Subject: Fan module for our rack switch

Data-centre staff change fans from the aisle while our switch runs. We need a hot-swap fan module for it: a plug-in unit, several side by side, always upright, blowing aisle air into the switch. We will take 50,000 a year, at a factory cost of 25 euros or less with tooling.

Each module must carry off 300 W at an air rise of 15 K, with inlet air up to 45 °C. It gets 12 V (10.8 to 13.2 V), 4 A at most, and a PWM signal, and reports its speed. With the fan stopped, no more than 2 l/s may leak back at 100 Pa.

One hand must release it, at 12 N or less per finger, and push it home with 60 N or less. Latched, it must hold a 70 N pull. Some sites want a lock that needs a tool; others leave it open. No loose pieces. It must refuse to go in upside down.

Limits: 160 mm long, 50 mm proud of the bay, 350 g. Moulded plastics to UL 94 V-0. No gap over 12 mm towards the blades. It must shield the bay's opening, touching all four walls, with no hole or slit longer than 10 mm.

The bay is fixed: 83 mm square inside, sheet 1 to 2 mm. Each side wall has a 10 mm square window at mid-height, 2 mm behind the front face. The left wall has a lock window 28 to 41 mm above centre, 3 to 9 mm in. A stepped key slot, 28 mm wide, is at the top rear. The card socket, 34 mm below centre and 88 mm in, takes a 1.6 x 22 mm edge with eight contacts at 2.54 mm and needs 5 mm of card. Beside it, 57.2 mm apart and 35.5 mm down, are upright slots for 7.2 x 4.2 mm guides. Keep the standard 80 mm fan's 71.5 mm hole square for our test duct.

Our factory and suppliers cover machining, die casting, sheet metal, extrusion, moulding, electronics, plating and motors.

**Design reasoning**

**What the aisle and the bay ask**

- Air, at 45 °C: 300 W / (1.11 kg/m³ x 1,005 J/kg K x 15 K) = 18 l/s, through everything in the module.
- Pull: 70 N on the handle, so 35 N at each side window.
- Blind mating: the card edge meets its socket 88 mm inside the bay.
- A stopped module must not become a hole in the switch's pressure wall or in its shield.

**Moving the air within 160 mm**

1. *One 80 x 38 mm fan.* Two in series would give more pressure, but the module is 145 mm long with one; a second makes it 183 mm. The flanges keep the 71.5 mm hole square.

2. *Bought motor, own frame and impeller.* A 12 V, 32 W outer-rotor motor with PWM and speed signal is a catalogue type. At 50,000 a year two moulds for the plastic round it suit the cost aim better than a complete bought fan. Both are PBT-GF30 V0, stiff and at ease beside a warm motor.

3. *Five blades, nine vanes.* Each blade spans 62 of its 72 degrees, so none overlaps the next along the axis and the mould opens straight. Five and nine share no factor, so blades do not all pass vanes together. The tip gap is 0.7 mm at the throat.

**Keeping air from coming back**

4. *Five gravity flaps in a collar.* They need no springs, and the module always stands upright. One flap over the same 65 mm height would be 76 mm long and would need about 77 mm of depth when open; the collar is 18.6 mm deep. The module would then be over 200 mm long, against the 160 mm allowed.

5. *Flaps 1 mm thick, shut at 35 degrees from upright.* Weight then holds each on the shelf below. Holding one level takes 1,180 x 9.81 x 0.001 = 12 Pa, little for a fan that reaches about 550 Pa when shut off.

6. *A soft fin round the collar.* The gaps between the spring fingers, 28 a row in two rows, would alone let 0.6 x 12.9 x 28 x 1.3 x 7 / √2 = 1.4 l/s back along the bay's walls, and 3.2 l/s with the flaps' leak. A silicone frame glued on the collar closes that way. Its fin is 0.4 mm thick and reaches 0.8 mm past the wall, while the collar can shift by 0.5 mm. Bending it takes about 3 x 2 MPa x 0.0053 x 1.5 / 1.8³ = 0.008 N/mm, 3 N round the bay; with friction I allow 5 N.

**Holding on, and letting go with one hand**

7. *Latches moulded into the handle.* Separate steel latches would add springs, pivots and assembly work against the cost aim. Here duct, bar and two levers are one PC-ABS V0 bezel. Each lever is rooted at the front, and its barb enters the bay's window by 2.5 mm.

8. *Barb face raked by 34 degrees.* The barb swings along a line at up to 31 degrees, so a pull draws it deeper in. A square face would turn 35 N into an opening moment of about 35 x 13 = 455 N mm, leaving only spring and friction to hold it.

9. *A stop at 7.5 degrees.* The barb is free at 6.3 degrees. Wings under the thumb pads then land on ledges, so a hard pinch does not overbend the root. Strain there is estimated at 1.3%.

10. *A captive lock.* One M3 screw in the upper left corner first swings a steel pawl through the lock window. Two more turns clamp the pawl to the bezel. Its pinched tip keeps it in the module. Left open, a rubber ring holds it still and the swap needs no tool.

**Closing the hole in the metal wall**

11. *Stainless screen and two rows of spring fingers.* The screen's hexagons are 3 mm across at 3.6 mm pitch, 69% open. Eight fingers a side touch each wall, with slits 1.3 mm wide.

12. *Strip of 0.1 mm.* Each of the 64 fingers presses with about 0.8 N, 51 N in all; at a friction of 0.3 that is 15 N of the 60 N push. Strip of 0.15 mm is 3.4 times as stiff and would use about 52 N.

13. *Eight skids on the bezel's sleeve.* A bare sleeve has 1.5 mm of play, but the fingers follow a wall by only 0.55 mm, so a hand leaning on the handle could part a row from it. The skids hold the front end within 0.2 mm of the bay's middle. With 0.2 mm between the finger frame and its screws, the front row shifts by about 0.4 mm at most. Should the plug end lift 1.5 mm to the roof, the front row rises by 1.7 x 14 / 77 - 0.2 = 0.1 mm; the rear row rises by 0.5 mm and may part from the floor, so it relies on the guides.

**Finding the socket blind**

14. *Three stages.* Horns lead the module in. Pads and skids hold the plug end within 0.3 mm of the bay's middle sideways and downward. Two pointed guides then enter the host's slots and are at full size 6 mm before the card arrives. The plug end can lift 1.5 mm to the roof, so the guides correct 3.1 mm in height and 1.7 mm sideways. The board floats by 0.4 mm.

15. *An off-centre stepped key* on the rear cover is meant for the bay's 28 mm slot. It is itself 28 mm wide at its root, so it must become about 1 mm narrower to enter freely with 0.3 mm of side play each way. In an inverted module the 62 mm wide board tray meets that slot and stops.

**How each piece is made at 50,000 a year**

- Bezel: injection moulded, with slides for levers and pawl pocket; ribs replace thick walls.
- Collar and flaps: PC-ABS V0, open-and-shut moulds.
- Seal: silicone rubber V-0, open-and-shut mould.
- Rear cover: PC-ABS V0, all features along the axis.
- Fan frame: moulded with four slides for the waist between the flanges.
- Impeller: open-and-shut mould, with cells and a groove for balancing putty.
- Screen (430) and finger frames (301 spring strip): progressive dies. Screen webs are 0.6 mm, 1.5 thicknesses.
- Lock screw: cold-headed, thread rolled, blackened. Pawl: stamped, tapped, zinc-plated.
- Board: FR4; its eight gold edge contacts at 2.54 mm are not in the model yet. Labels: die-cut film.

**Bought**

Motor; four-pin 6.5 A header and plug, rated above the 4 A limit; M3 x 65 stack screws, washers and heat-set inserts; motor and hub screws; O-ring.

**Building the stack**

1. Screw the impeller to the motor and balance them together.
2. Pass the leads through the motor seat, screw the motor in, and load the leads into their plug.
3. Glue the seal round the collar. On the inlet face lay a finger frame, collar, flaps, second finger frame and screen. The front frame shuts the flaps' bearings.
4. Fit inserts, pawl, ring and lock screw in the bezel, pinch the screw's tip, and place the bezel.
5. Slide the board, with its header soldered on, into the rear cover and set the cover on the fan. Dowels and one missing lug allow one orientation.
6. Drive four long screws from the rear to 0.25 N m: about 0.25 / (0.2 x 0.003) = 417 N each, 14 MPa under the washers.
7. Plug in the motor, stick on the labels, and test current, speed and latching.

**Against the brief**

| Target | Verdict |
|---|---|
| 25 euros | Not costed, to be priced with tooling before release; moulded latches, one fan and stamped sheet serve it |
| 300 W at 15 K | To be tested: 18 l/s needed, about 47 l/s expected in free air at 12 V; 10.8 V is the case to test |
| Inlet air at 45 °C | To be tested on the motor |
| 4 A at most | To be tested: 32 / 12 x 1.1² = 3.2 A at 13.2 V, a little more in cold air |
| PWM and speed signal | Met, by the motor |
| Backflow 2 l/s | Not shown: with the spindles sunk by their 0.2 mm play, about 230 mm² stays open round the flaps, 0.6 x 12.9 m/s x 230 mm² = 1.8 l/s; folds of the seal's fin in the bay's corners, taken at 5 mm² each, add 0.6 x 12.9 x 20 = 0.2 l/s, about 2.0 l/s in all. The hinges must move closer to the shelves above them, or lose play, and the leak be measured |
| Release 12 N | To be tested; estimate 7.5 N |
| Push 60 N | To be tested; fingers take about 15 N and the seal about 5 N; latches, card and skids add to it |
| Pull 70 N | To be tested; a pull draws the barbs deeper into their windows |
| Tool lock, no loose pieces | Met: the screw's tip, pinched 3.9 mm wide, cannot pass the pawl's M3 thread |
| Refuses upside down | Met: 62 mm tray against a 28 mm slot |
| Side by side | Open: facing barbs each reach 2.5 mm past their bay's inner wall, so over 5 mm is needed between bays; the buyer must tell us that distance |
| 160 mm long | Met, 145 mm to the guide tips |
| 50 mm proud | Met, 40 mm |
| 350 g | Met by calculation, 299 g |
| V-0 mouldings | V-0 grades are specified; their rating is to be confirmed at the wall thickness used, 1 mm in the flaps, as for the seal's fin at 0.4 mm and for the bought header and plug |
| 12 mm gaps | Met: 9.6 mm at the outlet guard, 3 mm across at the screen |
| Shield: four walls, 10 mm | Met by calculation, to be measured under a leaning hand: the front row shifts by 0.2 + 0.2 = 0.4 mm at most, and its fingers follow by 0.55 mm. Finger slits are about 7 mm long; attenuation to be tested |
| 5 mm of card | Met: 7.2 mm, or 6.2 mm with the latch play taken up in 1 mm sheet |
| 71.5 mm hole square | Met |

Trade-offs I accept: the raked barbs resist release while someone pulls, so the user pinches first and pulls after. A broken lever means a new bezel. The flaps work only upright; their leak is not settled yet. The plug end is free to lift, and relies on the guides.

**Next**

Before release, measure leakage, push, and wall contact under a leaning hand, on a sample in the bay.

design.py (build123d, millimetres) builds the pieces and their assembly, and ends with product, the parts list, where each made piece names the folder of its shop programs. Its other words: bodies: what moves as one, the first standing still; joins: how the copies of a body hold; joints: a tree, each at 0 in the pose drawn; after: joints that move first; holds_by: the pair that keeps a setting, or hand, or load; stops: copies that meet at the end of a range; cables: drawn only; order: each copy with the way it comes from, and how far; show: about six seconds of the product at work; stands: false if it is held, hung or bolted down; mounted: what a wall, door or bench holds; set: formed after fitting; part_of: the larger machine; limbs: a latch, tab or flap that bends as part of its piece; yearly: how many are made in a year; spec: the ratings, loads, sizes and flows of such a product; tools: tool points with their payload. Part 1 of 2:

FILE: design.py
"""Hot-swap fan module for a rack switch. Air runs along +y, from the handle to the card edge."""
from functools import cache
from math import cos, hypot, pi, radians, sin, sqrt, tan

from build123d import *

# Stack
SIZE, FAN_DEPTH, HOLE_PITCH = 80, 38, 71.5  # standard fan 80 x 38
HALF, CORNER = SIZE / 2, HOLE_PITCH / 2
WALL, DRAFT = 2, 0.75
COLLAR_DEPTH, COVER_PLATE = 18.6, 2.5
STRIP, SCREEN_T = 0.1, 0.4  # about 0.8 N a finger in the bay
SCREW_HOLE, SCREW_LENGTH, WASHER = 3.4, 65, (3.2, 7, 0.5)  # M3
DOWELS, DOWEL_D, DOWEL_H = [(29, 36.5), (-29, 36.5)], 2, 2  # collar and cover fit the fan one way only
BAY, BAY_PLAY = 83, 0.3  # maker's own square bay, of sheet 1 to 2 thick
INSERT_D, INSERT_LENGTH = 4, 6

# Bezel: y = 0 is its rear face
DUCT, DUCT_R, DUCT_IN = 79.4, 3, 75.8
BOSS, BOSS_DEPTHS = 3.6, (22, 12, 22, 19.5)
FRONT, PARTING = -60, -20
PLAN = [(27, FRONT), (30, -29), (75, 6)]  # corners of the bar and a cheek, from above
BOW_R, CHEEK_R = 20.5, 25
SIDE = [(-64, 5.4), (-35.5, 8.4), (6, 100)]  # corners of a cheek's rim, from the side
SWEEP_R, RIM, RIM_R, EDGE_R = 26, 4.3, 1.6, 1.2
RIBS, RIB, RIB_END, RIB_CREST = (7.5, 12, 17, 22.5, 28), 1.2, -14.5, 36.6
LIP_DROP, LIP_FRONT, LIP_HEIGHT, RAMP_WIDTH = 5, -25.5, 24, 59
RAMP = [(PARTING + 1, -36.3), (LIP_FRONT - 1, -44.2), (LIP_FRONT - 1, -35), (PARTING + 1, -35)]
LIP_CORE_AT, LIP_CORE, LIP_CORE_DEPTH = (33.6, -41.6), (6, 2.4), 2.8
DIMPLE_AT, DIMPLE_R = (-25, -25.4, -38.4), 4.2  # the centre and radius of a hollow in the ramp
EAR_FACE = [(25.5, -59.5), (29.2, -50), (30.2, -40), (32.2, -31)]
EAR_SECTIONS = [(12, -59.2, 5.2, 7.3), (34, -57.4, 4.2, 6.8)]  # x, front, nose radius, half height
EAR_POCKET = (0, -56.7, 3.3, 5.9)
ROOT, PAD_END, TAIL, SLOT_END = -48.6, -26.7, -11.2, -9.8
LEVER_WIDTH, NECK_WIDTH, SLOT_WIDTH, PAD_R = 8.2, 7.6, 10.2, 1.5
SLOT = [(ROOT, SLOT_WIDTH), (-34, 12.2), (SLOT_END, 12.8)]  # y and width
LEAF = [(26.6, ROOT - 1), (28.5, -42), (31.5, -35.5)]  # the back of the part that bends, evenly strained
LEVER_BACK = [(31.7, -26), (37.5, -18.7), (37.7, TAIL)]
PAD = [(29.2, -50), (32, -38.5), (39.6, -28)]
PAD_FLOOR = [(21.5, FRONT), (28.8, -50), (31.5, -38.5), (36.3, -28)]
GRIP_FIRST, GRIP_PITCH, GRIP_RIB, GRIP_COUNT = -55.9, 2.95, 1, 10
LIP_TEETH, LIP_TOOTH = range(3, 8), 0.6
FLANK, CATCH, BARB, BARB_R, BARB_LAND = DUCT / 2, -18, 4.3, 18, 0.5  # 2.5 deep in the bay's window
HOOK_ROOT, RAKE = FLANK + 1, 34
NECK = [(HOOK_ROOT, CATCH - 0.1), (FLANK, CATCH - 0.3), (FLANK, -19.7), (HOOK_ROOT, -20.1), (HOOK_ROOT, -20.7), (32.4, -28.5)]
PIVOT, LATCH_TURN = (29.5, -42.3), 7.5  # the barb is free at 6.3 degrees and 7.5 N
STOP_Y, LEDGE_X, LEDGE_Z = (-34, -28.3), (26.5, 28.1), (4.25, 8.2)  # under the thumb
WING_SPAN, WING_X = 10.4, 33
TAG, TAG_SINK = (14.4, 7.4), 0.2
LABEL, LABEL_R, LABEL_Y, FILM = (28.5, 5), 0.8, -13.8, 0.1
SKID_PLAY, SKID_AT = 0.2, (22.5, 28)  # from the middle of a side wall, and of floor and roof
SKID = [(38.5, PARTING), (BAY / 2 - SKID_PLAY, PARTING), (BAY / 2 - SKID_PLAY - 0.05, -14), (39.3, -10), (38.5, -10)]

# Lock, in the upper left corner
LOCK_SEAT, POCKET_FRONT, POCKET_BACK = -21, -16.2, -11.5
LOCK_BOSS, LOCK_WALL, SPOT_FACE = 4.7, 12, (3.7, 3.9, 6)
RELIEF, RELIEF_Z = [(-45, -18.6), (-37.4, -18.5), (-32.5, POCKET_FRONT + 0.2), (-45, POCKET_FRONT + 0.2)], 38.4
STUD_D, STUD_PITCH, STUD_THREAD, STUD_LIFT = 3, 0.5, 5.5, 1  # M3
STUD_HEAD, STUD_HEAD_H, DOME_R = 6.8, 2.4, 1.3
CROSS, CROSS_DEPTH, CROSS_CONE = (3.8, 0.8), 1.5, (0.6, 1.3)  # the wings have a flat floor
CRIMP, RING_CORD, RING_SEAT = (3.9, 1.8, 1.5), 1, (4.65, 1.4)
PAWL_T, PAWL_WIDTH, PAWL_REACH, PAWL_PLAY = 2, 7.2, 8, 0.15
HEEL_R, PAWL_TIP_R, LOCK_TURN = 1, 1.5, 93
SHANK = POCKET_FRONT - LOCK_SEAT + STUD_LIFT + PAWL_T

# Finger frame and screen: z = 0 is the face that looks away from the handle
PLATE, BEND_R, PLATE_R = 39.3, 0.6, 2.5
FINGERS, FINGER_PITCH, FINGER_WIDTH, TIP_R = 8, 9.8, 8.5, 2
ROOT_ANGLE, TIP_ANGLE, LEG, TIP = 70, 34, 6, 2.6
OPENING, OPENING_R = 73, 12
HEX, HEX_PITCH, FIELD, FIELD_R = 3, 3.6, 72.4, 13
ROW = (FINGERS - 1) * FINGER_PITCH + FINGER_WIDTH
MARK_D, MARK_X, MARK_AT = 2, 35.5, 3
LUG_AT, LUG, LUG_LENGTH, LUG_PLAY = (37.1, 19.5), (1.1, 1.2), 3.5, 0.2
NOTCH_AT, NOTCH = 35.8, (2.4, 4.1)  # round the lugs and dowels

# Flaps against backflow, each in a cell of the collar
FLAPS, FLAP_PITCH, SHELF, CELL_WIDTH, WEB = 5, 13, 1.5, 74, 1.5
FLAP_T, FLAP_LEAN, FLAP_TURN, FLAP_GAP = 1, 35, 58, 0.3
SPINDLE_D, SPINDLE_LENGTH, SPINDLE_PLAY, HINGE_DROP, HINGE_DEPTH = 1.6, 77, 0.2, 1.75, 1.05
FLAP_CHORD = (FLAP_PITCH - HINGE_DROP - (SHELF + FLAP_T) / 2) / cos(radians(FLAP_LEAN))
HINGES = [(k + 1 - FLAPS / 2) * FLAP_PITCH - HINGE_DROP for k in range(FLAPS)]

# Seal round the collar, between the two rows of fingers
SEAL_Z, SEAL_BAND = (3, 7), 0.5
FIN_REACH, FIN_T, FIN_R = 42.3, 0.4, 2  # 0.8 past the bay's wall

# Fan: z = 0 is the outlet face
FRAME_R, FLANGE, POST_D, POST_HOLE = 4.25, 4, 7.8, 4.1
BARREL, FLARE, THROAT_Z = 39.8, 44.6, 14
BORE, OUTLET, INLET = 38, 43.3, 41.5  # radii
BORE_FLATS = [(0, 77.2), (THROAT_Z, 76.4), (FAN_DEPTH, 77.2)]  # z and width across the sides
VANES, VANE_LEAN, VANE_LAND, SEAT_FLOOR = 9, 20, 1.2, 2.5
VANE_BACK = [(3, 0), (1.4, 7), (-2.8, THROAT_Z)]  # it meets the swirl at 40 degrees
VANE_FACE = [(-3.9, THROAT_Z), (-0.6, 7), (2, 0)]
HUB_R, HUB_H, HUB_TAPER, HUB_Z, TIP_GAP = 20, 21, 0.7, 15, 0.7
BLADES, BLADE_SPAN, BLADE_SWEEP, BLADE_RISE, BLADE_CAMBER = 5, 62, 15, 15, 0.3
MOTOR_BASE, ROTOR_D, MOTOR_PCD, MOTOR_SCREW = 34, 35, 24, 2.5
HUB_PLAY, HUB_LAND, HUB_SCREW, GATE_PIP = 0.1, 3, 2, 3  # M2 screws
TRIM_RING, TRIM_H, TRIM_CELLS, TRIM_RIB, TRIM_GROOVE = (14.4, 15.5, 18), 1.5, 12, 1.1, (18.7, 3)  # for balancing putty
BASE_H, DRIVER_R, DRIVER_TOP, STATOR_R, STATOR_TOP = 5, 16, 11, 15, 28
SHAFT_R, SHAFT_OUT, AIR_GAP, CUP_T = 1.5, 6, 0.5, 2
LEAD_D, LEAD_PITCH, LEAD_Z, LEAD_SLOT = 1.5, 1.6, -11, (8, 3)  # AWG 20

# Rear cover and board: y = 0 is the face on the fan
COVER = 79.6
GUARD_RINGS, GUARD_CHORD, GUARD_BAR = (19.4, 28.8), 35.5, 1.6  # no opening passes 10 mm
KEY = [(-7.5, 1, 39.6, 7.3), (0.5, 11.5, 39.6, 9.3), (11, 20.5, 38.2, 10)]  # left, right, top, length
KEY_T = 2.4
KEY_SEAT = 3.5  # the rim is wider under the key
HORN = [(0, 32), (COVER_PLATE, 32), (15, -18), (20, -23.5), (20, -29), (16, -31.8), (0, -32.4)]
HORN_SECTIONS = [(0, 36.9, 39.7), (21, 37.2, 38.6)]  # y, inner and outer face
RUNNER = [(38.5, 12.5), (BAY / 2 - BAY_PLAY - 0.05, 6.5), (BAY / 2 - BAY_PLAY, COVER_PLATE), (38.5, COVER_PLATE)]  # the section of a pad that runs on the bay's wall
SIDE_PAD_Z, SKID_WIDTH = (-31.5, -22.5), 2
BOARD_WIDTH, BOARD_T, BOARD_Z, SHOULDER, RAIL = 58, 1.6, -35, 10.5, 13
TRAY_UNDER, TRAY_FLOOR, TRAY_LIP = -39.7, -37.9, 2.8
TONGUE_WIDTH, BOARD_LENGTH, FLOAT = 22, 18, 0.4  # maker's own card edge
GUIDE_X, GUIDE_NOSE, GUIDE_LENGTH = 28.6, 4, 15  # at full width 6 mm ahead of the card edge
GUIDE_Z, GUIDE, GUIDE_TIP = -35.5, (7.2, 4.2), (1, 0.8)  # height and width, for the maker's own slots in the host
HEADER, HEADER_WALL, HEADER_FLOOR, SHROUD = (10.94, 3.48, 8.8), 0.5, 2.3, (5.2, 2.86)  # Molex Nano-Fit 105309
PIN, PIN_GRIP, PIN_PITCH, PIN_Y, PIN_HOLE, PIN_TAIL, MATED = 0.64, 0.06, 2.5, 5.6, 1.2, 3.5, 15.6
PEG_AT, PEG_D, PEG_HOLE = (0, PIN_Y + 1.34), 1.1, 1.3  # the header fits the board one way only
BOARD_TOP = BOARD_Z + BOARD_T

# Places in the module
AXIS_Z = HALF + LIP_DROP
COLLAR_Y = SCREEN_T + STRIP
FAN_Y = COLLAR_Y + COLLAR_DEPTH + STRIP
COVER_Y = FAN_Y + FAN_DEPTH
SLOPE = tan(radians(DRAFT))
ON_BASE, HANGING = ((Align.CENTER, Align.CENTER, end) for end in (Align.MIN, Align.MAX))


def corners():
    return GridLocations(HOLE_PITCH, HOLE_PITCH, 2, 2)


def mirrored(points):
    return points + [(-a, b) for a, b in reversed(points)]


def plan(inset=0):
    """Cheeks and bar from above."""
    with BuildSketch() as outline:
        Polygon(*mirrored(PLAN), align=None)
        fillet(outline.vertices().group_by(Axis.Y)[1], CHEEK_R)
        fillet(outline.vertices().group_by(Axis.Y)[0], BOW_R)
        if inset:
            offset(amount=-inset, kind=Kind.INTERSECTION)
    return outline.sketch


@cache
def nose(plan_inset=0, side_inset=0):
    """The solid outline of cheeks and bar, or a room so far inside it."""
    with BuildSketch() as side:
        Polygon(*[(y, -z) for y, z in SIDE], *reversed(SIDE), align=None)
        fillet(side.vertices().group_by(Axis.X)[1], SWEEP_R)
        if side_inset:
            offset(amount=-side_inset, kind=Kind.INTERSECTION)
    with BuildPart() as body:
        extrude(plan(plan_inset), 2 * SIZE, both=True)
        extrude(Plane.YZ * side.sketch, SIZE, both=True, mode=Mode.INTERSECT)
    return body.part


@cache
def duct_room():
    """The air passage, with a boss in each corner, a wall beside the lock, and a rib where the collar lacks a lug."""
    with BuildPart() as room:
        with BuildSketch(Plane.XZ) as section:
            Rectangle(DUCT_IN, DUCT_IN)
            with corners():
                Circle(BOSS, mode=Mode.SUBTRACT)
            fillet([v for v in section.vertices() if max(abs(v.X), abs(v.Y)) > DUCT_IN / 2 - 0.01], DUCT_R)
            with Locations(lug_places()[0]):
                Rectangle(WALL, RIB, mode=Mode.SUBTRACT)
        extrude(amount=-FRONT, taper=DRAFT)
        with BuildSketch(Plane.XZ.offset(-POCKET_BACK - WALL)):
            with Locations((-CORNER, CORNER)):
                Circle(LOCK_BOSS)
                Rectangle(LOCK_BOSS + 1, LOCK_WALL, align=(Align.MIN, Align.CENTER))
        extrude(amount=20, taper=-DRAFT, mode=Mode.SUBTRACT)
    return room.part


def ear_section(x, front, radius, half):
    """A round nose that widens to the lips beside the lever."""
    with BuildSketch(Plane.YZ.offset(x)) as section:
        with BuildLine():
            top = Vector(front + radius, 0) + Vector(radius, 0).rotate(Axis.Z, 108)
            ThreePointArc((top.X, -top.Y), (front, 0), top)
            mirror(Polyline(top, (ROOT + 1.5, half), (SLOT_END, half + 2), (SLOT_END, 0)), Plane.XZ)
        make_face()
    return section.sketch


@cache
def slot():
    """The window in which a lever lies. It widens outward and rearward."""
    with BuildPart() as window:
        for y, width in SLOT:
            with BuildSketch(Plane.XZ.offset(-y)):
                Polygon((20, -width / 2), (50, -width / 2 - 30 * SLOPE), (50, width / 2 + 30 * SLOPE), (20, width / 2), align=None)
        loft(ruled=True)
    return window.part


def grip_pockets(height):
    """The row of pockets between the grip ribs."""
    with BuildPart() as pockets:
        with BuildSketch():
            with BuildLine():
                ThreePointArc(*PAD_FLOOR[1:])
                Polyline(PAD_FLOOR[-1], (SIZE, PAD_FLOOR[-1][1]), (SIZE, FRONT), *PAD_FLOOR[:2])
            make_face()
            with Locations((HALF, GRIP_FIRST + GRIP_PITCH * (GRIP_COUNT - 1) / 2)):
                with GridLocations(0, GRIP_PITCH, 1, GRIP_COUNT):
                    Rectangle(SIZE, GRIP_PITCH - GRIP_RIB, mode=Mode.INTERSECT)
        extrude(amount=height / 2, both=True)
    return pockets.part


@cache
def ear():
    """The ribbed bulge that a finger pulls on, with its toothed lips."""
    with BuildPart() as bulge:
        with BuildSketch() as outline:
            with BuildLine():
                ThreePointArc(*EAR_FACE[1:])
                Polyline(EAR_FACE[-1], (0, EAR_FACE[-1][1] + 1), (0, FRONT), *EAR_FACE[:2])
            make_face()
        with BuildSketch():
            add(Pos(LIP_TOOTH, 0) * outline.sketch)
            with Locations(*[(HALF, GRIP_FIRST + (k + 0.5) * GRIP_PITCH) for k in LIP_TEETH]):
                Rectangle(HALF, GRIP_RIB, mode=Mode.INTERSECT)
        extrude(amount=SLOT_WIDTH, both=True)
        loft([ear_section(*sizes) for sizes in EAR_SECTIONS], mode=Mode.INTERSECT)
        with BuildPart(mode=Mode.SUBTRACT):
            extrude(ear_section(*EAR_POCKET), SIZE, both=True)
            add(grip_pockets(2 * SLOT_WIDTH), mode=Mode.INTERSECT)
    return bulge.part


@cache
def pad_bounds():
    """The drafted sides and the rounded end of a lever's pad."""
    with BuildPart() as prism:
        with BuildSketch(Plane.YZ.offset(LEAF[0][0] - 1)):
            with Locations((PAD_END, 0)):
                RectangleRounded(HALF, LEVER_WIDTH, PAD_R, align=(Align.MAX, Align.CENTER))
        extrude(amount=20, taper=DRAFT)
    return prism.part


@cache
def lever():
    """A springy lever with its ribbed pad, the raked barb that enters the bay's window, and two wings that end its stroke."""
    with BuildPart() as pad:
        with BuildSketch():
            with BuildLine():
                ThreePointArc(*LEAF)
                Polyline(LEAF[-1], LEVER_BACK[0], (PAD[-1][0], LEVER_BACK[0][1]), PAD[-1])
                ThreePointArc(*PAD)
                Line(PAD[0], LEAF[0])
            make_face()
        extrude(amount=SLOT_WIDTH, both=True)
        add(pad_bounds(), mode=Mode.INTERSECT)
    with BuildPart() as wings:
        with BuildSketch():
            sole = [(LEDGE_X[1] + (y - PIVOT[1]) * tan(radians(LATCH_TURN)), y) for y in STOP_Y]
            Polygon(*[(WING_X, y) for y in STOP_Y], *reversed(sole), align=None)
        extrude(amount=WING_SPAN / 2, both=True)
        add(pad_bounds(), mode=Mode.SUBTRACT)
    with BuildPart() as arm:
        with BuildSketch():
            with BuildLine():
                tip, throat = FLANK + BARB, CATCH + (FLANK + BARB - HOOK_ROOT) * tan(radians(RAKE))
                Polyline((tip, CATCH + BARB_LAND), (tip, CATCH), (HOOK_ROOT, throat), *NECK, LEAF[-1], *LEVER_BACK, (FLANK, TAIL))
                RadiusArc((FLANK, TAIL), (tip, CATCH + BARB_LAND), BARB_R)
            make_face()
        extrude(amount=SLOT_WIDTH, both=True)
        with BuildSketch(Plane.YZ.offset(LEAF[0][0] - 1)):
            Rectangle(-2 * FRONT, NECK_WIDTH)
        extrude(amount=20, taper=DRAFT, mode=Mode.INTERSECT)
        add([pad.part, wings.part])
        add(grip_pockets(LEVER_WIDTH - 2 * RIB), mode=Mode.SUBTRACT)
    return arm.part


def ledges(outer, inner_z, front):
    """Four bars on the ribs beside the levers. The wings land on them."""
    with BuildPart() as bars:
        with BuildSketch(Plane.XZ.offset(-STOP_Y[1])):
            with GridLocations(outer + LEDGE_X[0], LEDGE_Z[1] + inner_z, 2, 2):
                Rectangle(outer - LEDGE_X[0], LEDGE_Z[1] - inner_z)
        extrude(amount=STOP_Y[1] - front, taper=-DRAFT)
    return bars.part


def ribs():
    """Ribs that stiffen the cheeks from inside and run out on the duct's wall."""
    with BuildPart() as comb:
        with BuildSketch(Plane.XZ.offset(-RIB_END)):
            with Locations(*[(0, way * z) for z in RIBS for way in (1, -1)]):
                Rectangle(SIZE, RIB)
        extrude(amount=RIB_END - FRONT, taper=-DRAFT)
        with BuildPart(mode=Mode.SUBTRACT):
            with BuildSketch(Plane.XZ.offset(-RIB_END - 1)):
                Rectangle(2 * RIB_CREST, SIZE)
            extrude(amount=RIB_END - FRONT, taper=2)
            add(nose(RIM - 0.3, -1), mode=Mode.INTERSECT)
    return comb.part


@cache
def hollow():
    """All that is open inside the bezel: the duct, the mouth, and the grooves between the ribs."""
    with BuildPart() as room:
        add([nose(WALL, WALL), nose(RIM, -RIM)])
        add(duct_room(), mode=Mode.INTERSECT)
        add([ribs(), ledges(WING_X, SLOT_WIDTH / 2, ROOT)], mode=Mode.SUBTRACT)
    return room.part


def pawl_pocket():
    with BuildPart() as pocket:
        with BuildSketch(Plane.YZ.offset(-CORNER + PAWL_WIDTH / 2 + PAWL_PLAY)):
            with Locations((POCKET_FRONT, CORNER - PAWL_REACH - 1)):
                Rectangle(POCKET_BACK - POCKET_FRONT, 16, align=Align.MIN)
        extrude(amount=-10, taper=-DRAFT)
        with BuildSketch(Plane.XY.offset(RELIEF_Z)):
            Polygon(*RELIEF, align=None)
        extrude(amount=3)
    return pocket.part


def skids():
    """Two skids on each wall of the sleeve hold the front end within 0.2 of the bay's middle."""
    with BuildPart() as skid:
        with BuildSketch():
            Polygon(*SKID, align=None)
        extrude(amount=SKID_WIDTH / 2, both=True)
    return [Rot(0, 90 * k, 0) * Pos(0, 0, way * SKID_AT[k % 2]) * skid.part for k in range(4) for way in (1, -1)]

@cache
def make_bezel():
    with BuildPart() as bezel:
        add(nose())
        fillet([e for e in bezel.edges().filter_by(Axis.Z, reverse=True) if e.center().Y < 0], RIM_R)
        with BuildSketch(Plane.XZ):
            RectangleRounded(DUCT, DUCT, DUCT_R)
        extrude(amount=1 - FRONT, taper=-DRAFT, mode=Mode.INTERSECT)
        sleeve = [f for f in bezel.faces() if f.bounding_box().max.Y > -0.1]
        fillet([e for f in sleeve for e in f.edges() if e.bounding_box().max.Y < PARTING + 1], EDGE_R)

        with BuildPart():  # the lip that stops the module at the bay's sill
            with BuildSketch(Plane.XZ.offset(-PARTING)):
                with Locations((0, -AXIS_Z)):
                    RectangleRounded(DUCT + 0.4, LIP_HEIGHT, DUCT_R, align=(Align.CENTER, Align.MIN))
            extrude(amount=PARTING - LIP_FRONT, taper=DRAFT)
            extrude(plan(), SIZE, both=True, mode=Mode.INTERSECT)
            with BuildSketch(Plane.XZ.offset(-PARTING)):  # cored from behind
                with Locations(*mirrored([LIP_CORE_AT])):
                    SlotOverall(*LIP_CORE)
            extrude(amount=LIP_CORE_DEPTH, mode=Mode.SUBTRACT)
        with BuildPart(mode=Mode.SUBTRACT):  # the floor runs down to the lip
            with BuildSketch(Plane.YZ):
                Polygon(*RAMP, align=None)
            extrude(amount=HALF, both=True)
            with BuildSketch(Plane.XZ.offset(-PARTING - 1)):
                RectangleRounded(RAMP_WIDTH, 2 * AXIS_Z, DUCT_R)
            extrude(amount=8, taper=-2, mode=Mode.INTERSECT)
        with Locations(DIMPLE_AT):
            Sphere(DIMPLE_R, mode=Mode.SUBTRACT)

        add([ear(), ear().mirror(Plane.YZ)])
        add(hollow(), mode=Mode.SUBTRACT)
        add([slot(), slot().mirror(Plane.YZ), pawl_pocket()], mode=Mode.SUBTRACT)
        add([lever(), lever().mirror(Plane.YZ), ledges(LEDGE_X[1], LEDGE_Z[0], STOP_Y[0])])
        add(skids())

        for place, depth in zip(corners().local_locations, BOSS_DEPTHS):
            with Locations(Plane.XZ * place):
                Cone(INSERT_D / 2, INSERT_D / 2 - depth * SLOPE, depth, align=ON_BASE, mode=Mode.SUBTRACT)
        with Locations(Plane.XZ.offset(-LOCK_SEAT) * Pos(-CORNER, CORNER)):
            Cylinder(STUD_D / 2 + 0.15, 2 * (POCKET_FRONT - LOCK_SEAT), mode=Mode.SUBTRACT)
            Cylinder(RING_SEAT[0] / 2, RING_SEAT[1], align=HANGING, mode=Mode.SUBTRACT)
            Cone(*SPOT_FACE, align=ON_BASE, mode=Mode.SUBTRACT)
        with BuildSketch(Plane.XZ.offset(-FRONT)):
            RectangleRounded(TAG[0] + 0.4, TAG[1] + 0.4, 1)
        extrude(amount=-TAG_SINK, mode=Mode.SUBTRACT)
    return bezel.part


def make_lock_stud(crimped=True):
    """A captive screw; z = 0 is the underside of its head. A locking patch on its thread swings the pawl,
    two more turns clamp it, and the tip is pinched flat behind it, through the open corner of the bezel."""
    with BuildPart() as stud:
        Cylinder(STUD_HEAD / 2, STUD_HEAD_H, align=ON_BASE)
        fillet(stud.edges().sort_by(Axis.Z)[-1], DOME_R)
        with BuildSketch(Plane.XY.offset(STUD_HEAD_H)):
            with PolarLocations(0, 2, angular_range=180):
                Rectangle(*CROSS)
        extrude(amount=-CROSS_DEPTH, mode=Mode.SUBTRACT)
        with Locations((0, 0, STUD_HEAD_H)):
            Cone(*CROSS_CONE, CROSS_DEPTH, align=HANGING, mode=Mode.SUBTRACT)
        Cylinder(STUD_D / 2, SHANK, align=HANGING)
        with Locations((0, 0, -SHANK)):
            if crimped:
                Box(*CRIMP, align=HANGING)
            else:
                Cylinder(STUD_D / 2, CRIMP[2], align=HANGING)
    return stud.part

def make_pawl():
    """Its flank stops it in the open position, its heel in the locked one."""
    with BuildPart() as pawl:
        with BuildSketch() as outline:
            with Locations((0, PAWL_WIDTH / 2)):
                Rectangle(PAWL_WIDTH, PAWL_REACH + PAWL_WIDTH / 2, align=(Align.CENTER, Align.MAX))
            heel, back = outline.vertices().group_by(Axis.Y)[-1].sort_by(Axis.X)
            fillet(back, PAWL_WIDTH / 2)
            fillet(outline.vertices().sort_by_distance(heel)[0], HEEL_R)
            fillet(outline.vertices().group_by(Axis.Y)[0], PAWL_TIP_R)
            Circle(STUD_D / 2, mode=Mode.SUBTRACT)
        extrude(amount=PAWL_T)
    return pawl.part


def lug_places():
    """Lugs of the collar pass the screen and centre the bezel. The first place, on the right, stays empty as a key."""
    return [Rot(0, 0, 90 * k) * Pos(LUG_AT[0], way * LUG_AT[1]) for k in range(4) for way in (-1, 1)]


def notch_places():
    return [place * Pos(NOTCH_AT - LUG_AT[0], 0) * Rot(0, 0, 90) for place in lug_places()] + [Pos(x, NOTCH_AT) for x, _ in DOWELS]


def vent_places():
    """Staggered columns of holes, inside a rounded square and clear of the lugs."""
    step, flat = HEX_PITCH * sqrt(3) / 2, FIELD / 2 - FIELD_R
    grid = [(i * step, (j + i % 2 / 2) * HEX_PITCH) for i in range(-11, 12) for j in range(-11, 11)]
    return [(x, y) for x, y in grid if hypot(max(abs(x) - flat, 0), max(abs(y) - flat, 0)) <= FIELD_R
            and all((lug.position - Vector(x, y)).length > HEX + LUG_PLAY for lug in lug_places())]


def finger():
    """One spring finger on the +x edge: it leans out, and its tip turns in."""
    with BuildPart() as spring:
        with BuildSketch(Plane.XZ):
            with BuildLine() as middle:
                run = JernArc((PLATE, STRIP / 2), (1, 0), BEND_R + STRIP / 2, ROOT_ANGLE)
                run = Line(run @ 1, run @ 1 + (run % 1) * LEG)
                run = JernArc(run @ 1, run % 1, BEND_R + STRIP / 2, TIP_ANGLE)
                Line(run @ 1, run @ 1 + (run % 1) * TIP)
            trace(middle.line, STRIP)
        extrude(amount=FINGER_WIDTH / 2, both=True)
        fillet([e for e in spring.faces().sort_by(Axis.Z)[-1].edges() if e.length < 2 * STRIP], TIP_R)
    return spring.part


@cache
def make_finger_frame():
    with BuildPart() as frame:
        with BuildSketch() as plate:
            Rectangle(2 * PLATE, 2 * PLATE)
            chamfer(plate.vertices(), PLATE - ROW / 2)
            RectangleRounded(OPENING, OPENING, OPENING_R, mode=Mode.SUBTRACT)
            with corners():
                Circle(SCREW_HOLE / 2, mode=Mode.SUBTRACT)
            with Locations(*notch_places()):
                Rectangle(*NOTCH, mode=Mode.SUBTRACT)
        extrude(amount=STRIP)
        with PolarLocations(0, 4), GridLocations(0, FINGER_PITCH, 1, FINGERS):
            add(finger())
        lean = radians(ROOT_ANGLE)
        root = Vector(MARK_X, PLATE + BEND_R * sin(lean), STRIP + BEND_R * (1 - cos(lean)))
        with Locations(Location(root + Vector(0, cos(lean), sin(lean)) * MARK_AT, (ROOT_ANGLE, 0, 0))):
            Cylinder(MARK_D / 2, 1, mode=Mode.SUBTRACT)  # marks the top row
    return frame.part


@cache
def make_screen():
    """The inlet's guard and shield. It lies on the collar's shelves, and the front finger frame earths it."""
    with BuildPart() as screen:
        with BuildSketch():
            RectangleRounded(2 * PLATE, 2 * PLATE, PLATE_R)
            with corners():
                Circle(SCREW_HOLE / 2, mode=Mode.SUBTRACT)
            with Locations(*lug_places()):
                Rectangle(LUG[0] + 2 * LUG_PLAY, LUG[1] + 2 * LUG_PLAY, mode=Mode.SUBTRACT)
        extrude(amount=SCREEN_T)
    with BuildPart() as vent:
        with BuildSketch():
            RegularPolygon(HEX / 2, 6, major_radius=False)
        extrude(amount=1, both=True)
    return screen.part - [Pos(x, y) * vent.part for x, y in vent_places()]


def make_collar():
    """z = 0 is its middle, where the mould parts. Shelves divide the front half into a cell for each flap."""
    half = COLLAR_DEPTH / 2
    with BuildPart() as collar:
        with BuildSketch():
            RectangleRounded(SIZE, SIZE, 1.5)
        extrude(amount=half, both=True, taper=1)
        chamfer(collar.faces().sort_by(Axis.Z)[0].edges(), BEND_R)  # room for the rear fingers' roots
        with BuildSketch():  # the rear half is open between its bosses
            Rectangle(SIZE - 2 * WALL, SIZE - 2 * WALL)
            with GridLocations(HOLE_PITCH + 2 * BOSS, HOLE_PITCH + 2 * BOSS, 2, 2):
                RectangleRounded(4 * BOSS, 4 * BOSS, BOSS, mode=Mode.SUBTRACT)
            with Locations(*[(x, z + WALL) for x, z in DOWELS]):
                SlotCenterToCenter(2 * WALL, DOWEL_D + 0.6, rotation=90, mode=Mode.SUBTRACT)
        extrude(amount=-half, taper=-DRAFT, mode=Mode.SUBTRACT)
        with BuildSketch():
            with GridLocations(0, FLAP_PITCH, 1, FLAPS):
                Rectangle(CELL_WIDTH, FLAP_PITCH - SHELF)
        extrude(amount=half, taper=-DRAFT, mode=Mode.SUBTRACT)
        with BuildSketch(Plane.XY.offset(WEB)):  # cored to a web above and below the cells
            Rectangle(HOLE_PITCH - 2 * BOSS, SIZE - 2 * WALL)
            Rectangle(SIZE, FLAPS * FLAP_PITCH + SHELF, mode=Mode.SUBTRACT)
            with GridLocations(2 * LUG_AT[1], 0, 2, 1):
                Rectangle(SHELF, SIZE, mode=Mode.SUBTRACT)
        extrude(amount=half, taper=-DRAFT, mode=Mode.SUBTRACT)
        with BuildSketch(Plane.YZ):  # the spindles' bearings, which the finger frame shuts
            with Locations(*[(z, half) for z in HINGES]):
                SlotCenterToCenter(2 * HINGE_DEPTH, SPINDLE_D + 2 * SPINDLE_PLAY, rotation=90)
        extrude(amount=SPINDLE_LENGTH / 2 + SPINDLE_PLAY, both=True, mode=Mode.SUBTRACT)
        with BuildSketch(Plane.XY.offset(half)):
            with Locations(*lug_places()[1:]):
                Rectangle(*LUG)
        extrude(amount=LUG_LENGTH, taper=DRAFT)
        with Locations(*[(x, z, -half) for x, z in DOWELS]):
            Cylinder(DOWEL_D / 2, DOWEL_H, align=HANGING)
        with BuildSketch():
            with corners():
                Circle(SCREW_HOLE / 2)
        extrude(amount=half, both=True, taper=-DRAFT, mode=Mode.SUBTRACT)
    return collar.part


def make_seal():
    """A soft frame glued on the collar, with the collar's z = 0. Its fin wipes the bay's four walls."""
    with BuildPart() as seal:
        with BuildSketch(Plane.XY.offset(SEAL_Z[0])):
            RectangleRounded(SIZE + 2 * SEAL_BAND, SIZE + 2 * SEAL_BAND, 1.5 + SEAL_BAND)
        extrude(amount=SEAL_Z[1] - SEAL_Z[0])
        with BuildSketch(Plane.XY.offset(SEAL_Z[1])):
            RectangleRounded(2 * FIN_REACH, 2 * FIN_REACH, FIN_R)
        extrude(amount=-FIN_T)
        with BuildSketch():  # the collar's own outline
            RectangleRounded(SIZE, SIZE, 1.5)
        extrude(amount=COLLAR_DEPTH / 2, taper=1, mode=Mode.SUBTRACT)
    return seal.part


def make_flap():
    """The fan's air lifts it; its weight and the switch's pressure lay it on the shelf below. It turns about x."""
    with BuildPart() as flap:
        with BuildSketch(Plane.YZ):
            SlotCenterPoint((FLAP_CHORD / 2, 0), (FLAP_CHORD, 0), FLAP_T)
        extrude(amount=CELL_WIDTH / 2 - FLAP_GAP, both=True)
        Cylinder(SPINDLE_D / 2, SPINDLE_LENGTH, rotation=(0, 90, 0))
    return flap.part


def motor_screws():
    return PolarLocations(MOTOR_PCD / 2, 3, start_angle=90)


@cache
def venturi():
    """The bore of the frame, which flares into the corners at both ends."""
    with BuildPart() as bore:
        with BuildSketch(Plane.XZ):
            Polygon((0, 0), (OUTLET, 0), (BORE, THROAT_Z), (BORE + 0.25, FAN_DEPTH - FLANGE), (INLET, FAN_DEPTH), (0, FAN_DEPTH), align=None)
        revolve(axis=Axis.Z)
        for z, side in BORE_FLATS:
            with BuildSketch(Plane.XY.offset(z)):
                Rectangle(side, side)
        loft(ruled=True, mode=Mode.INTERSECT)
    return bore.part


@cache
def vane(over=False):
    """One cambered guide vane before its ends are cut, or the room over its back."""
    with BuildPart() as body:
        with BuildSketch(Plane(Pos(HUB_R - 3, 0) * Rot(0, 0, VANE_LEAN) * Plane.YZ.location)):
            with BuildLine():
                ThreePointArc(*VANE_BACK)
                if over:
                    land = VANE_BACK[0][0] + VANE_LAND
                    Polyline(VANE_BACK[-1], (land + 0.4, THROAT_Z), (land, 0), VANE_BACK[0])
                else:
                    Line(VANE_BACK[-1], VANE_FACE[0])
                    ThreePointArc(*VANE_FACE)
                    Line(VANE_FACE[-1], VANE_BACK[0])
            make_face()
        extrude(amount=30)
    return body.part


@cache
def make_fan_frame():
    with BuildPart() as ends:  # they give seat and bore their draft over a vane
        add(vane(over=True))
        with BuildSketch(Plane.XY.offset(THROAT_Z)):
            Circle(BORE - 0.1)
            Circle(HUB_R + 0.1, mode=Mode.SUBTRACT)
        extrude(amount=-THROAT_Z, taper=DRAFT, mode=Mode.SUBTRACT)
    with BuildPart() as passage:
        add(venturi())
        with BuildSketch(Plane.XY.offset(THROAT_Z)):  # the motor seat
            Circle(HUB_R)
        extrude(amount=-THROAT_Z, taper=1, mode=Mode.SUBTRACT)
        with PolarLocations(0, VANES):
            add([vane(), ends.part], mode=Mode.SUBTRACT)
    with BuildPart() as frame:
        with BuildSketch(Plane.XZ):
            Polygon((0, 0), (60, 0), (60, FLANGE - 0.4), (FLARE, FLANGE), (BARREL, THROAT_Z + 1), (BARREL, FAN_DEPTH - FLANGE),
                    (60, FAN_DEPTH - FLANGE + 0.5), (60, FAN_DEPTH), (0, FAN_DEPTH), align=None)
        revolve(axis=Axis.Z)
        with BuildSketch():  # corner posts, each tied to the barrel by a web
            with PolarLocations(CORNER * sqrt(2), 4, start_angle=45):
                Circle(POST_D / 2)
                Polygon((-0.75 * POST_D, 0), (-0.33 * POST_D, -0.37 * POST_D), (-0.33 * POST_D, 0.37 * POST_D), align=None)
                Rectangle(14, WALL, align=(Align.MAX, Align.CENTER))
        extrude(amount=FAN_DEPTH)
        with BuildSketch():
            RectangleRounded(SIZE, SIZE, FRAME_R)
        extrude(amount=FAN_DEPTH, mode=Mode.INTERSECT)
        add(passage.part, mode=Mode.SUBTRACT)
        with BuildSketch(Plane.XY.offset(SEAT_FLOOR)):
            Circle(MOTOR_BASE / 2 + 0.15)
        extrude(amount=THROAT_Z, taper=-2, mode=Mode.SUBTRACT)
        with BuildSketch(Plane.XY.offset(THROAT_Z)):
            with corners():
                Circle(POST_HOLE / 2)
        extrude(amount=FAN_DEPTH - THROAT_Z, both=True, taper=-DRAFT, mode=Mode.SUBTRACT)
        with BuildSketch():
            with motor_screws():
                Circle(MOTOR_SCREW / 2 + 0.2)
            with Locations((0, LEAD_Z)):
                SlotOverall(*LEAD_SLOT)
        extrude(amount=SEAT_FLOOR, mode=Mode.SUBTRACT)
        with Locations(*[(x, y, z) for x, y in DOWELS for z in (0, FAN_DEPTH)]):
            Cylinder(DOWEL_D / 2 + 0.08, 2 * DOWEL_H + 0.6, mode=Mode.SUBTRACT)
    return frame.part


def blade_section(s, low, high):
    """A radial section at the share s of the way from the trailing to the leading edge."""
    with BuildSketch(Plane(Rot(0, 0, s * BLADE_SPAN) * Pos(HUB_R, 0) * Rot(90, BLADE_SWEEP, 0))) as section:
        with Locations((-1.8, low)):
            Rectangle(25, high - low, align=Align.MIN)
    return section.sketch


@cache
def blade(under=False):
    """One cambered blade before its tip is cut round, or all that lies under its middle surface."""
    sections = []
    for s in (k / 6 for k in range(7)):
        middle, half = 1.5 + BLADE_RISE * (s + BLADE_CAMBER * s * (1 - s)), 0.65 + 2 * s * (1 - s)
        sections.append(blade_section(s, 0, middle) if under else blade_section(s, middle - half, middle + half))
    with BuildPart() as body:
        loft(sections)
        if under:
            loft([sections[-1], blade_section(1.06, 0, 0.5)])
    return body.part


@cache
def make_impeller():
    """It turns anticlockwise, seen from the inlet. It slips onto the rotor, and three screws hold and drive it.
    Putty in the cells of its nose and the groove of its skirt balances the two together."""
    ceiling = HUB_H - WALL
    with BuildPart() as root:  # it gives the hub its draft under a blade
        add(blade(under=True))
        with Locations((0, 0, -1)):
            Cone(HUB_R + 0.15, HUB_R + 0.15 + HUB_TAPER, HUB_H, rotation=(0, 0, 180), align=ON_BASE, mode=Mode.INTERSECT)
    with BuildPart() as wing:
        add(blade())
        Cylinder(BORE - TIP_GAP, HUB_H, rotation=(0, 0, 180), align=ON_BASE, mode=Mode.INTERSECT)
        add(root.part)
    with BuildPart() as impeller:
        Cone(HUB_R, HUB_R - HUB_TAPER, HUB_H, rotation=(0, 0, -3), align=ON_BASE)
        extrude(impeller.faces().sort_by(Axis.Z)[-1], TRIM_H)
        fillet(impeller.edges().sort_by(Axis.Z)[-1], 1)
        with BuildSketch(Plane.XY.offset(HUB_H)):
            Circle(TRIM_RING[2])
            Circle(TRIM_RING[1], mode=Mode.SUBTRACT)
            with PolarLocations(TRIM_RING[2], TRIM_CELLS, start_angle=15):
                Rectangle(HUB_R, TRIM_RIB, mode=Mode.SUBTRACT)
            Circle(TRIM_RING[0])
            Circle(GATE_PIP / 2, mode=Mode.SUBTRACT)
        extrude(amount=TRIM_H, mode=Mode.SUBTRACT)
        with PolarLocations(0, BLADES):
            add(wing.part)
        with BuildSketch(Plane.XZ):
            seat = (ROTOR_D + HUB_PLAY) / 2
            Polygon((0, 0), (TRIM_GROOVE[0] + 0.1, 0), TRIM_GROOVE, (seat + 0.3, TRIM_GROOVE[1]), (seat, ceiling - HUB_LAND), (seat, ceiling), (0, ceiling), align=None)
        revolve(axis=Axis.Z, mode=Mode.SUBTRACT)
        with Locations((0, 0, HUB_H)), motor_screws():
            Hole(HUB_SCREW / 2 + 0.2, WALL)
    return impeller.part


def make_motor_stator():
    """The outline of the bought motor's fixed part; z = 0 is the seat."""
    with BuildPart() as stator:
        with BuildSketch(Plane.XZ):
            for radius, top in ((MOTOR_BASE / 2, BASE_H), (DRIVER_R, DRIVER_TOP), (STATOR_R, STATOR_TOP)):
                Rectangle(radius, top, align=Align.MIN)
        revolve(axis=Axis.Z)
        with Locations((0, 0, STATOR_TOP)):
            Hole(SHAFT_R + 0.05, STATOR_TOP - BASE_H - 1)
        with motor_screws():
            Cylinder(MOTOR_SCREW / 2, BASE_H, align=ON_BASE, mode=Mode.SUBTRACT)
    return stator.part


def make_motor_rotor():
    """The outline of its turning part, with three tapped holes in the end; z = 0 is the rim."""
    top, magnet = HUB_H - WALL, STATOR_R + AIR_GAP
    with BuildPart() as rotor:
        with BuildSketch(Plane.XZ):
            Polygon((0, -SHAFT_OUT), (SHAFT_R, -SHAFT_OUT), (SHAFT_R, top - CUP_T), (magnet, top - CUP_T), (magnet, 0),
                    (ROTOR_D / 2, 0), (ROTOR_D / 2, top), (0, top), align=None)
        revolve(axis=Axis.Z)
        fillet(rotor.edges().sort_by(Axis.Z)[-1], 0.5)
        with Locations((0, 0, top)), motor_screws():
            Hole(HUB_SCREW / 2)
    return rotor.part


def board_groove():
    """The board floats in it, between the fan's flange and the grooves' ends."""
    with BuildPart() as groove:
        with BuildSketch(Plane.XZ.offset(-SHOULDER - FLOAT)):
            with Locations((0, BOARD_Z + BOARD_T / 2)):
                Rectangle(BOARD_WIDTH + 2 * FLOAT, BOARD_T + 2 * FLOAT)
        extrude(amount=SHOULDER + FLOAT, taper=-DRAFT)
    return groove.part


def outlet():
    """The openings of the finger guard, and the way in for the board with its header."""
    sill, window = BOARD_TOP + WALL, (HEADER[0] + 1.2, HEADER[2] + 0.6)
    with BuildSketch() as openings:
        Circle(OUTLET)
        with Locations((0, sill + GUARD_BAR)):
            Rectangle(2 * BORE, BORE - KEY_SEAT - sill - GUARD_BAR, align=(Align.CENTER, Align.MIN), mode=Mode.INTERSECT)
        with PolarLocations(0, 4, angular_range=180):
            Rectangle(2 * SIZE, GUARD_BAR, mode=Mode.SUBTRACT)
        with PolarLocations(GUARD_CHORD, 4, start_angle=45):
            Rectangle(GUARD_BAR, SIZE, mode=Mode.SUBTRACT)
        Circle(GUARD_RINGS[0])
        for r in GUARD_RINGS:
            with BuildSketch(mode=Mode.SUBTRACT):
                Circle(r + GUARD_BAR / 2)
                Circle(r - GUARD_BAR / 2, mode=Mode.SUBTRACT)
        with Locations((0, BOARD_TOP)):
            Rectangle(window[0] + 2 * GUARD_BAR, window[1] + GUARD_BAR, align=(Align.CENTER, Align.MIN), mode=Mode.SUBTRACT)
            Rectangle(*window, align=(Align.CENTER, Align.MIN))
        with Locations((0, TRAY_FLOOR)):
            Rectangle(BOARD_WIDTH - 2 * TRAY_LIP, sill - TRAY_FLOOR, align=(Align.CENTER, Align.MIN))
    return openings.sketch

@cache
def runners():
    """Two pads on the horns and two skids under the tray hold the plug end within 0.3 of the bay's middle, sideways and downward."""
    with BuildPart() as pads:
        with BuildSketch(Plane.XY.offset(SIDE_PAD_Z[0])):
            Polygon(*RUNNER, align=None)
        extrude(amount=SIDE_PAD_Z[1] - SIDE_PAD_Z[0])
        with BuildSketch(Plane.YZ.offset(BOARD_WIDTH / 2 - SKID_WIDTH)):
            Polygon(*[(y, -x) for x, y in RUNNER], align=None)
        extrude(amount=SKID_WIDTH)
        mirror(pads.part, Plane.YZ)
    return pads.part


def guide_pin():
    """Two of them beside the card centre it on the host's socket before it enters.
    They are higher than wide, since the plug end can lift to the bay's roof."""
    land = GUIDE_LENGTH - GUIDE_NOSE
    with BuildPart() as pin:
        for z, sizes in ((0, GUIDE), (land, [size - 2 * land * SLOPE for size in GUIDE]), (GUIDE_LENGTH, GUIDE_TIP)):
            with BuildSketch(Plane.XY.offset(z)):
                SlotOverall(*sizes)
        loft(ruled=True)
    return pin.part


@cache
def make_rear_cover():
    with BuildPart() as cover:
        with BuildSketch(Plane.XZ):
            RectangleRounded(COVER, COVER, FRAME_R)
            add(outlet(), mode=Mode.SUBTRACT)
        extrude(amount=-COVER_PLATE)
        with Locations(Plane.XZ), Locations(*DOWELS):
            Cylinder(DOWEL_D / 2, DOWEL_H, align=ON_BASE)
        for left, right, top, length in KEY:  # the key for the bay
            with BuildSketch(Plane.XZ):
                with Locations((left, top - KEY_T)):
                    Rectangle(right - left, KEY_T, align=Align.MIN)
            extrude(amount=-length, taper=1)
        with BuildPart() as horn:  # two horns lead the module into the bay
            for y, inner, outer in HORN_SECTIONS:
                with BuildSketch(Plane.XZ.offset(-y)):
                    with Locations((inner, 0)):
                        Rectangle(outer - inner, SIZE, align=(Align.MIN, Align.CENTER))
            loft()
            with BuildSketch(Plane.YZ):
                Polygon(*HORN, align=None)
            extrude(amount=SIZE, mode=Mode.INTERSECT)
            mirror(horn.part, Plane.YZ)
        with BuildSketch(Plane.XZ):  # a tray with two grooves for the board
            edge, top = BOARD_WIDTH / 2, BOARD_Z + BOARD_T + WALL
            Polygon(*mirrored([(edge + WALL, TRAY_UNDER), (edge + WALL, top), (edge - TRAY_LIP, top), (edge - TRAY_LIP, TRAY_FLOOR)]), align=None)
        extrude(amount=-RAIL, taper=DRAFT)
        with Locations((0, SHOULDER, BOARD_Z)):  # the host's socket reaches the board's shoulder
            Box(2 * TONGUE_WIDTH, 2 * WALL, HALF, align=(Align.CENTER, Align.MIN, Align.CENTER), mode=Mode.SUBTRACT)
        with Locations(Plane.ZX.offset(RAIL)), Locations(*[(GUIDE_Z, way * GUIDE_X) for way in (1, -1)]):
            add(guide_pin())
        add(runners())
        add(board_groove(), mode=Mode.SUBTRACT)
        with Locations(Plane.ZX.offset(COVER_PLATE)), corners():
            Hole(SCREW_HOLE / 2, COVER_PLATE)
    return cover.part


def pin_places():
    return Locations(*[((k - 1.5) * PIN_PITCH, PIN_Y) for k in range(4)])


def make_board():
    with BuildPart() as board:
        with BuildSketch() as outline:
            Polygon(*mirrored([(BOARD_WIDTH / 2, 0), (BOARD_WIDTH / 2, SHOULDER), (TONGUE_WIDTH / 2, SHOULDER), (TONGUE_WIDTH / 2, BOARD_LENGTH)]), align=None)
            fillet(outline.vertices(), 1)
            with pin_places():
                Circle(PIN_HOLE / 2, mode=Mode.SUBTRACT)
            with Locations(PEG_AT):
                Circle(PEG_HOLE / 2, mode=Mode.SUBTRACT)
        extrude(amount=BOARD_T)
    return board.part


def header_section(inset=0):
    """The row of contacts, and behind it the shroud of the plug's latch."""
    with BuildSketch() as section:
        with Locations((0, PIN_Y)):
            Rectangle(*HEADER[:2])
        with Locations((0, PIN_Y + (HEADER[1] + SHROUD[1]) / 2)):
            Rectangle(*SHROUD)
        if inset:
            offset(amount=-inset, kind=Kind.INTERSECTION)
    return section.sketch


def make_lead_header():
    """It stands on the board at z = 0, with the board's x and y."""
    with BuildPart() as header:
        extrude(header_section(), HEADER[2])
        extrude(Pos(0, 0, HEADER_FLOOR) * header_section(HEADER_WALL), HEADER[2], mode=Mode.SUBTRACT)
        with Locations(PEG_AT):
            Cylinder(PEG_D / 2, BOARD_T, align=HANGING)
        with Locations((0, 0, -PIN_TAIL)), pin_places():
            Box(PIN, PIN, PIN_TAIL + HEADER[2] - 1, align=ON_BASE)
    return header.part


def make_lead_plug():
    """It has the header's origin, and its contacts grip the four pins."""
    with BuildPart() as plug:
        extrude(Pos(0, 0, HEADER_FLOOR) * header_section(HEADER_WALL), MATED - HEADER_FLOOR)
        with pin_places():
            Box(PIN - PIN_GRIP, PIN, HEADER[2], align=ON_BASE, mode=Mode.SUBTRACT)
        with Locations((0, 0, MATED)), pin_places():  # the leads run down to their crimps
            Hole(LEAD_D / 2 + 0.1, MATED - HEADER[2])
    return plug.part


def make_label(size=LABEL):
    with BuildPart() as label:
        with BuildSketch():
            RectangleRounded(*size, LABEL_R)
        extrude(amount=FILM)
    return label.part


def make_airflow_tag():
    return make_label(TAG)


def make_motor_screw(d=MOTOR_SCREW, length=6, head=2.1):
    """ISO 7045 M2.5 x 6."""
    with BuildPart() as screw:
        Cylinder(d, head, align=ON_BASE)
        fillet(screw.edges().sort_by(Axis.Z)[-1], head / 2)
        with Locations((0, 0, head)), PolarLocations(0, 2, angular_range=180):
            Box(d, d / 4, head, mode=Mode.SUBTRACT)
        Cylinder(d / 2, length, align=HANGING)
    return screw.part


def make_hub_screw():
    """ISO 7045 M2 x 4."""
    return make_motor_screw(HUB_SCREW, 4, 1.6)

def make_stack_screw():
    """ISO 4762 M3."""
    with BuildPart() as screw:
        Cylinder(2.75, 3, align=ON_BASE)
        with BuildSketch(Plane.XY.offset(3)):
            RegularPolygon(1.25, 6, major_radius=False)
        extrude(amount=-1.5, mode=Mode.SUBTRACT)
        Cylinder(1.5, SCREW_LENGTH, align=HANGING)
    return screw.part


def make_washer():
    """ISO 7089 M3."""
    with BuildPart() as washer:
        Cylinder(WASHER[1] / 2, WASHER[2], align=ON_BASE)
        Hole(WASHER[0] / 2)
    return washer.part


def make_insert():
    """Heat-set insert M3 for a hole of 4, without its knurl."""
    with BuildPart() as insert:
        Cylinder(INSERT_D / 2, INSERT_LENGTH, align=HANGING)
        Hole(1.5)
    return insert.part


def make_friction_ring():
    """An O-ring, squeezed between the stud and its seat in the bezel, keeps the open lock from rattling and turning."""
    with BuildPart() as ring:
        Torus((STUD_D + RING_CORD) / 2, RING_CORD / 2)
    return ring.part


def forward(y, x=0, z=0):
    """A place beside the fan's axis, with the piece's z toward the handle."""
    return Location((x, y, AXIS_Z + z), (90, 0, 0))


def rearward(y, x=0, z=0):
    return Location((x, y, AXIS_Z + z), (-90, 0, 0))


if __name__ == "__main__":
    finger_frame, flap, insert, washer = make_finger_frame(), make_flap(), make_insert(), make_washer()
    stack_screw, motor_screw, hub_screw = make_stack_screw(), make_motor_screw(), make_hub_screw()
    posts = [(p.position.X, p.position.Y) for p in corners()]
    assembly = Compound(children=[
        Location((0, 0, AXIS_Z)) * make_bezel(),  # Bezel-1
        forward(LOCK_SEAT - STUD_LIFT, -CORNER, CORNER) * make_lock_stud(),  # Lock stud-1
        forward(LOCK_SEAT + RING_SEAT[1] - RING_CORD / 2, -CORNER, CORNER) * make_friction_ring(),  # Friction ring-1
        forward(POCKET_FRONT + PAWL_T, -CORNER, CORNER) * make_pawl(),  # Pawl-1
        *[rearward(0, x, z) * insert for x, z in posts],  # Insert
        forward(SCREEN_T) * make_screen(),  # Screen-1
        *[forward(y) * finger_frame for y in (COLLAR_Y, FAN_Y)],  # Finger frame
        forward(COLLAR_Y + COLLAR_DEPTH / 2) * make_collar(),  # Collar-1
        forward(COLLAR_Y + COLLAR_DEPTH / 2) * make_seal(),  # Seal-1
        *[Location((0, COLLAR_Y + HINGE_DEPTH, AXIS_Z + z), (FLAP_LEAN - 90, 0, 0)) * flap for z in HINGES],  # Flap
        forward(COVER_Y) * make_fan_frame(),  # Fan frame-1
        forward(COVER_Y - SEAT_FLOOR) * make_motor_stator(),  # Motor stator-1
        forward(COVER_Y - HUB_Z) * make_motor_rotor(),  # Motor rotor-1
        forward(COVER_Y - HUB_Z) * make_impeller(),  # Impeller-1
        *[forward(COVER_Y - HUB_Z - HUB_H, p.position.X, p.position.Y) * hub_screw for p in motor_screws()],  # Hub screw
        *[rearward(COVER_Y, p.position.X, p.position.Y) * motor_screw for p in motor_screws()],  # Motor screw
        Location((0, COVER_Y, AXIS_Z)) * make_rear_cover(),  # Rear cover-1
        Location((0, COVER_Y, AXIS_Z + BOARD_Z)) * make_board(),  # Board-1
        Location((0, COVER_Y, AXIS_Z + BOARD_TOP)) * make_lead_header(),  # Lead header-1
        Location((0, COVER_Y, AXIS_Z + BOARD_TOP)) * make_lead_plug(),  # Lead plug-1
        *[rearward(COVER_Y + COVER_PLATE, x, z) * washer for x, z in posts],  # Washer
        *[rearward(COVER_Y + COVER_PLATE + WASHER[2], x, z) * stack_screw for x, z in posts],  # Stack screw
        Location((0, LABEL_Y, AXIS_Z + DUCT / 2 - LABEL_Y * SLOPE), (-DRAFT, 0, 0)) * make_label(),  # Label-1
        forward(FRONT + TAG_SINK) * make_airflow_tag(),  # Airflow tag-1
    ])

MOTOR = "fan motor 12 V 32 W, brushless outer rotor 35 x 32, PWM and tacho, for fan 80 x 38, 11000 rpm 100 CFM 550 Pa"
POSTS, TRIO, CELLS = range(1, 5), range(1, 4), range(1, FLAPS + 1)
LOCK_AT, STUD_TURN = [-CORNER, LOCK_SEAT, AXIS_Z + CORNER], 360 * STUD_LIFT / STUD_PITCH


def lead(k, colour):
    """It lies in a loop behind the hub, out of the air, with slack to lift the plug."""
    x = (k - 1.5) * LEAD_PITCH
    return {"d": LEAD_D, "finish": f"{colour} plastic", "through": [
        ["module", [x, COVER_Y - SEAT_FLOOR, AXIS_Z + LEAD_Z], [0, 1, 0]],
        ["module", [x, COVER_Y + PIN_Y + 1, AXIS_Z + LEAD_Z + 5], [0, 1, 0]],
        ["module", [x, COVER_Y + SHOULDER, AXIS_Z + LEAD_Z + 1], [0, 0, -1]],
        *[["module", [(k - 1.5) * PIN_PITCH, COVER_Y + PIN_Y, AXIS_Z + BOARD_TOP + z], [0, 0, -1]] for z in (MATED, HEADER[2])]]}


def tapped(d, pitch, start, end):
    return [{"male": False, "d": d, "pitch": pitch, "from": [p.position.X, p.position.Y, start], "to": [p.position.X, p.position.Y, end]} for p in motor_screws()]


def latch(name, way):
    x = sorted((way * (LEDGE_X[1] + 0.2), way * (FLANK + BARB + 1)))
    return {"name": name, "of": "Bezel-1", "box": [[x[0], PIVOT[1], -WING_SPAN / 2 - 0.1], [x[1], TAIL + 0.6, WING_SPAN / 2 + 0.1]],
            "at": [way * PIVOT[0], PIVOT[1], 0], "axis": [0, 0, way], "range": [0, LATCH_TURN]}


def flaps(angle):
    return {f"flap {n}": angle for n in CELLS}


product = {
    "name": "Hot-swap switch fan module",
    "yearly": 50000,
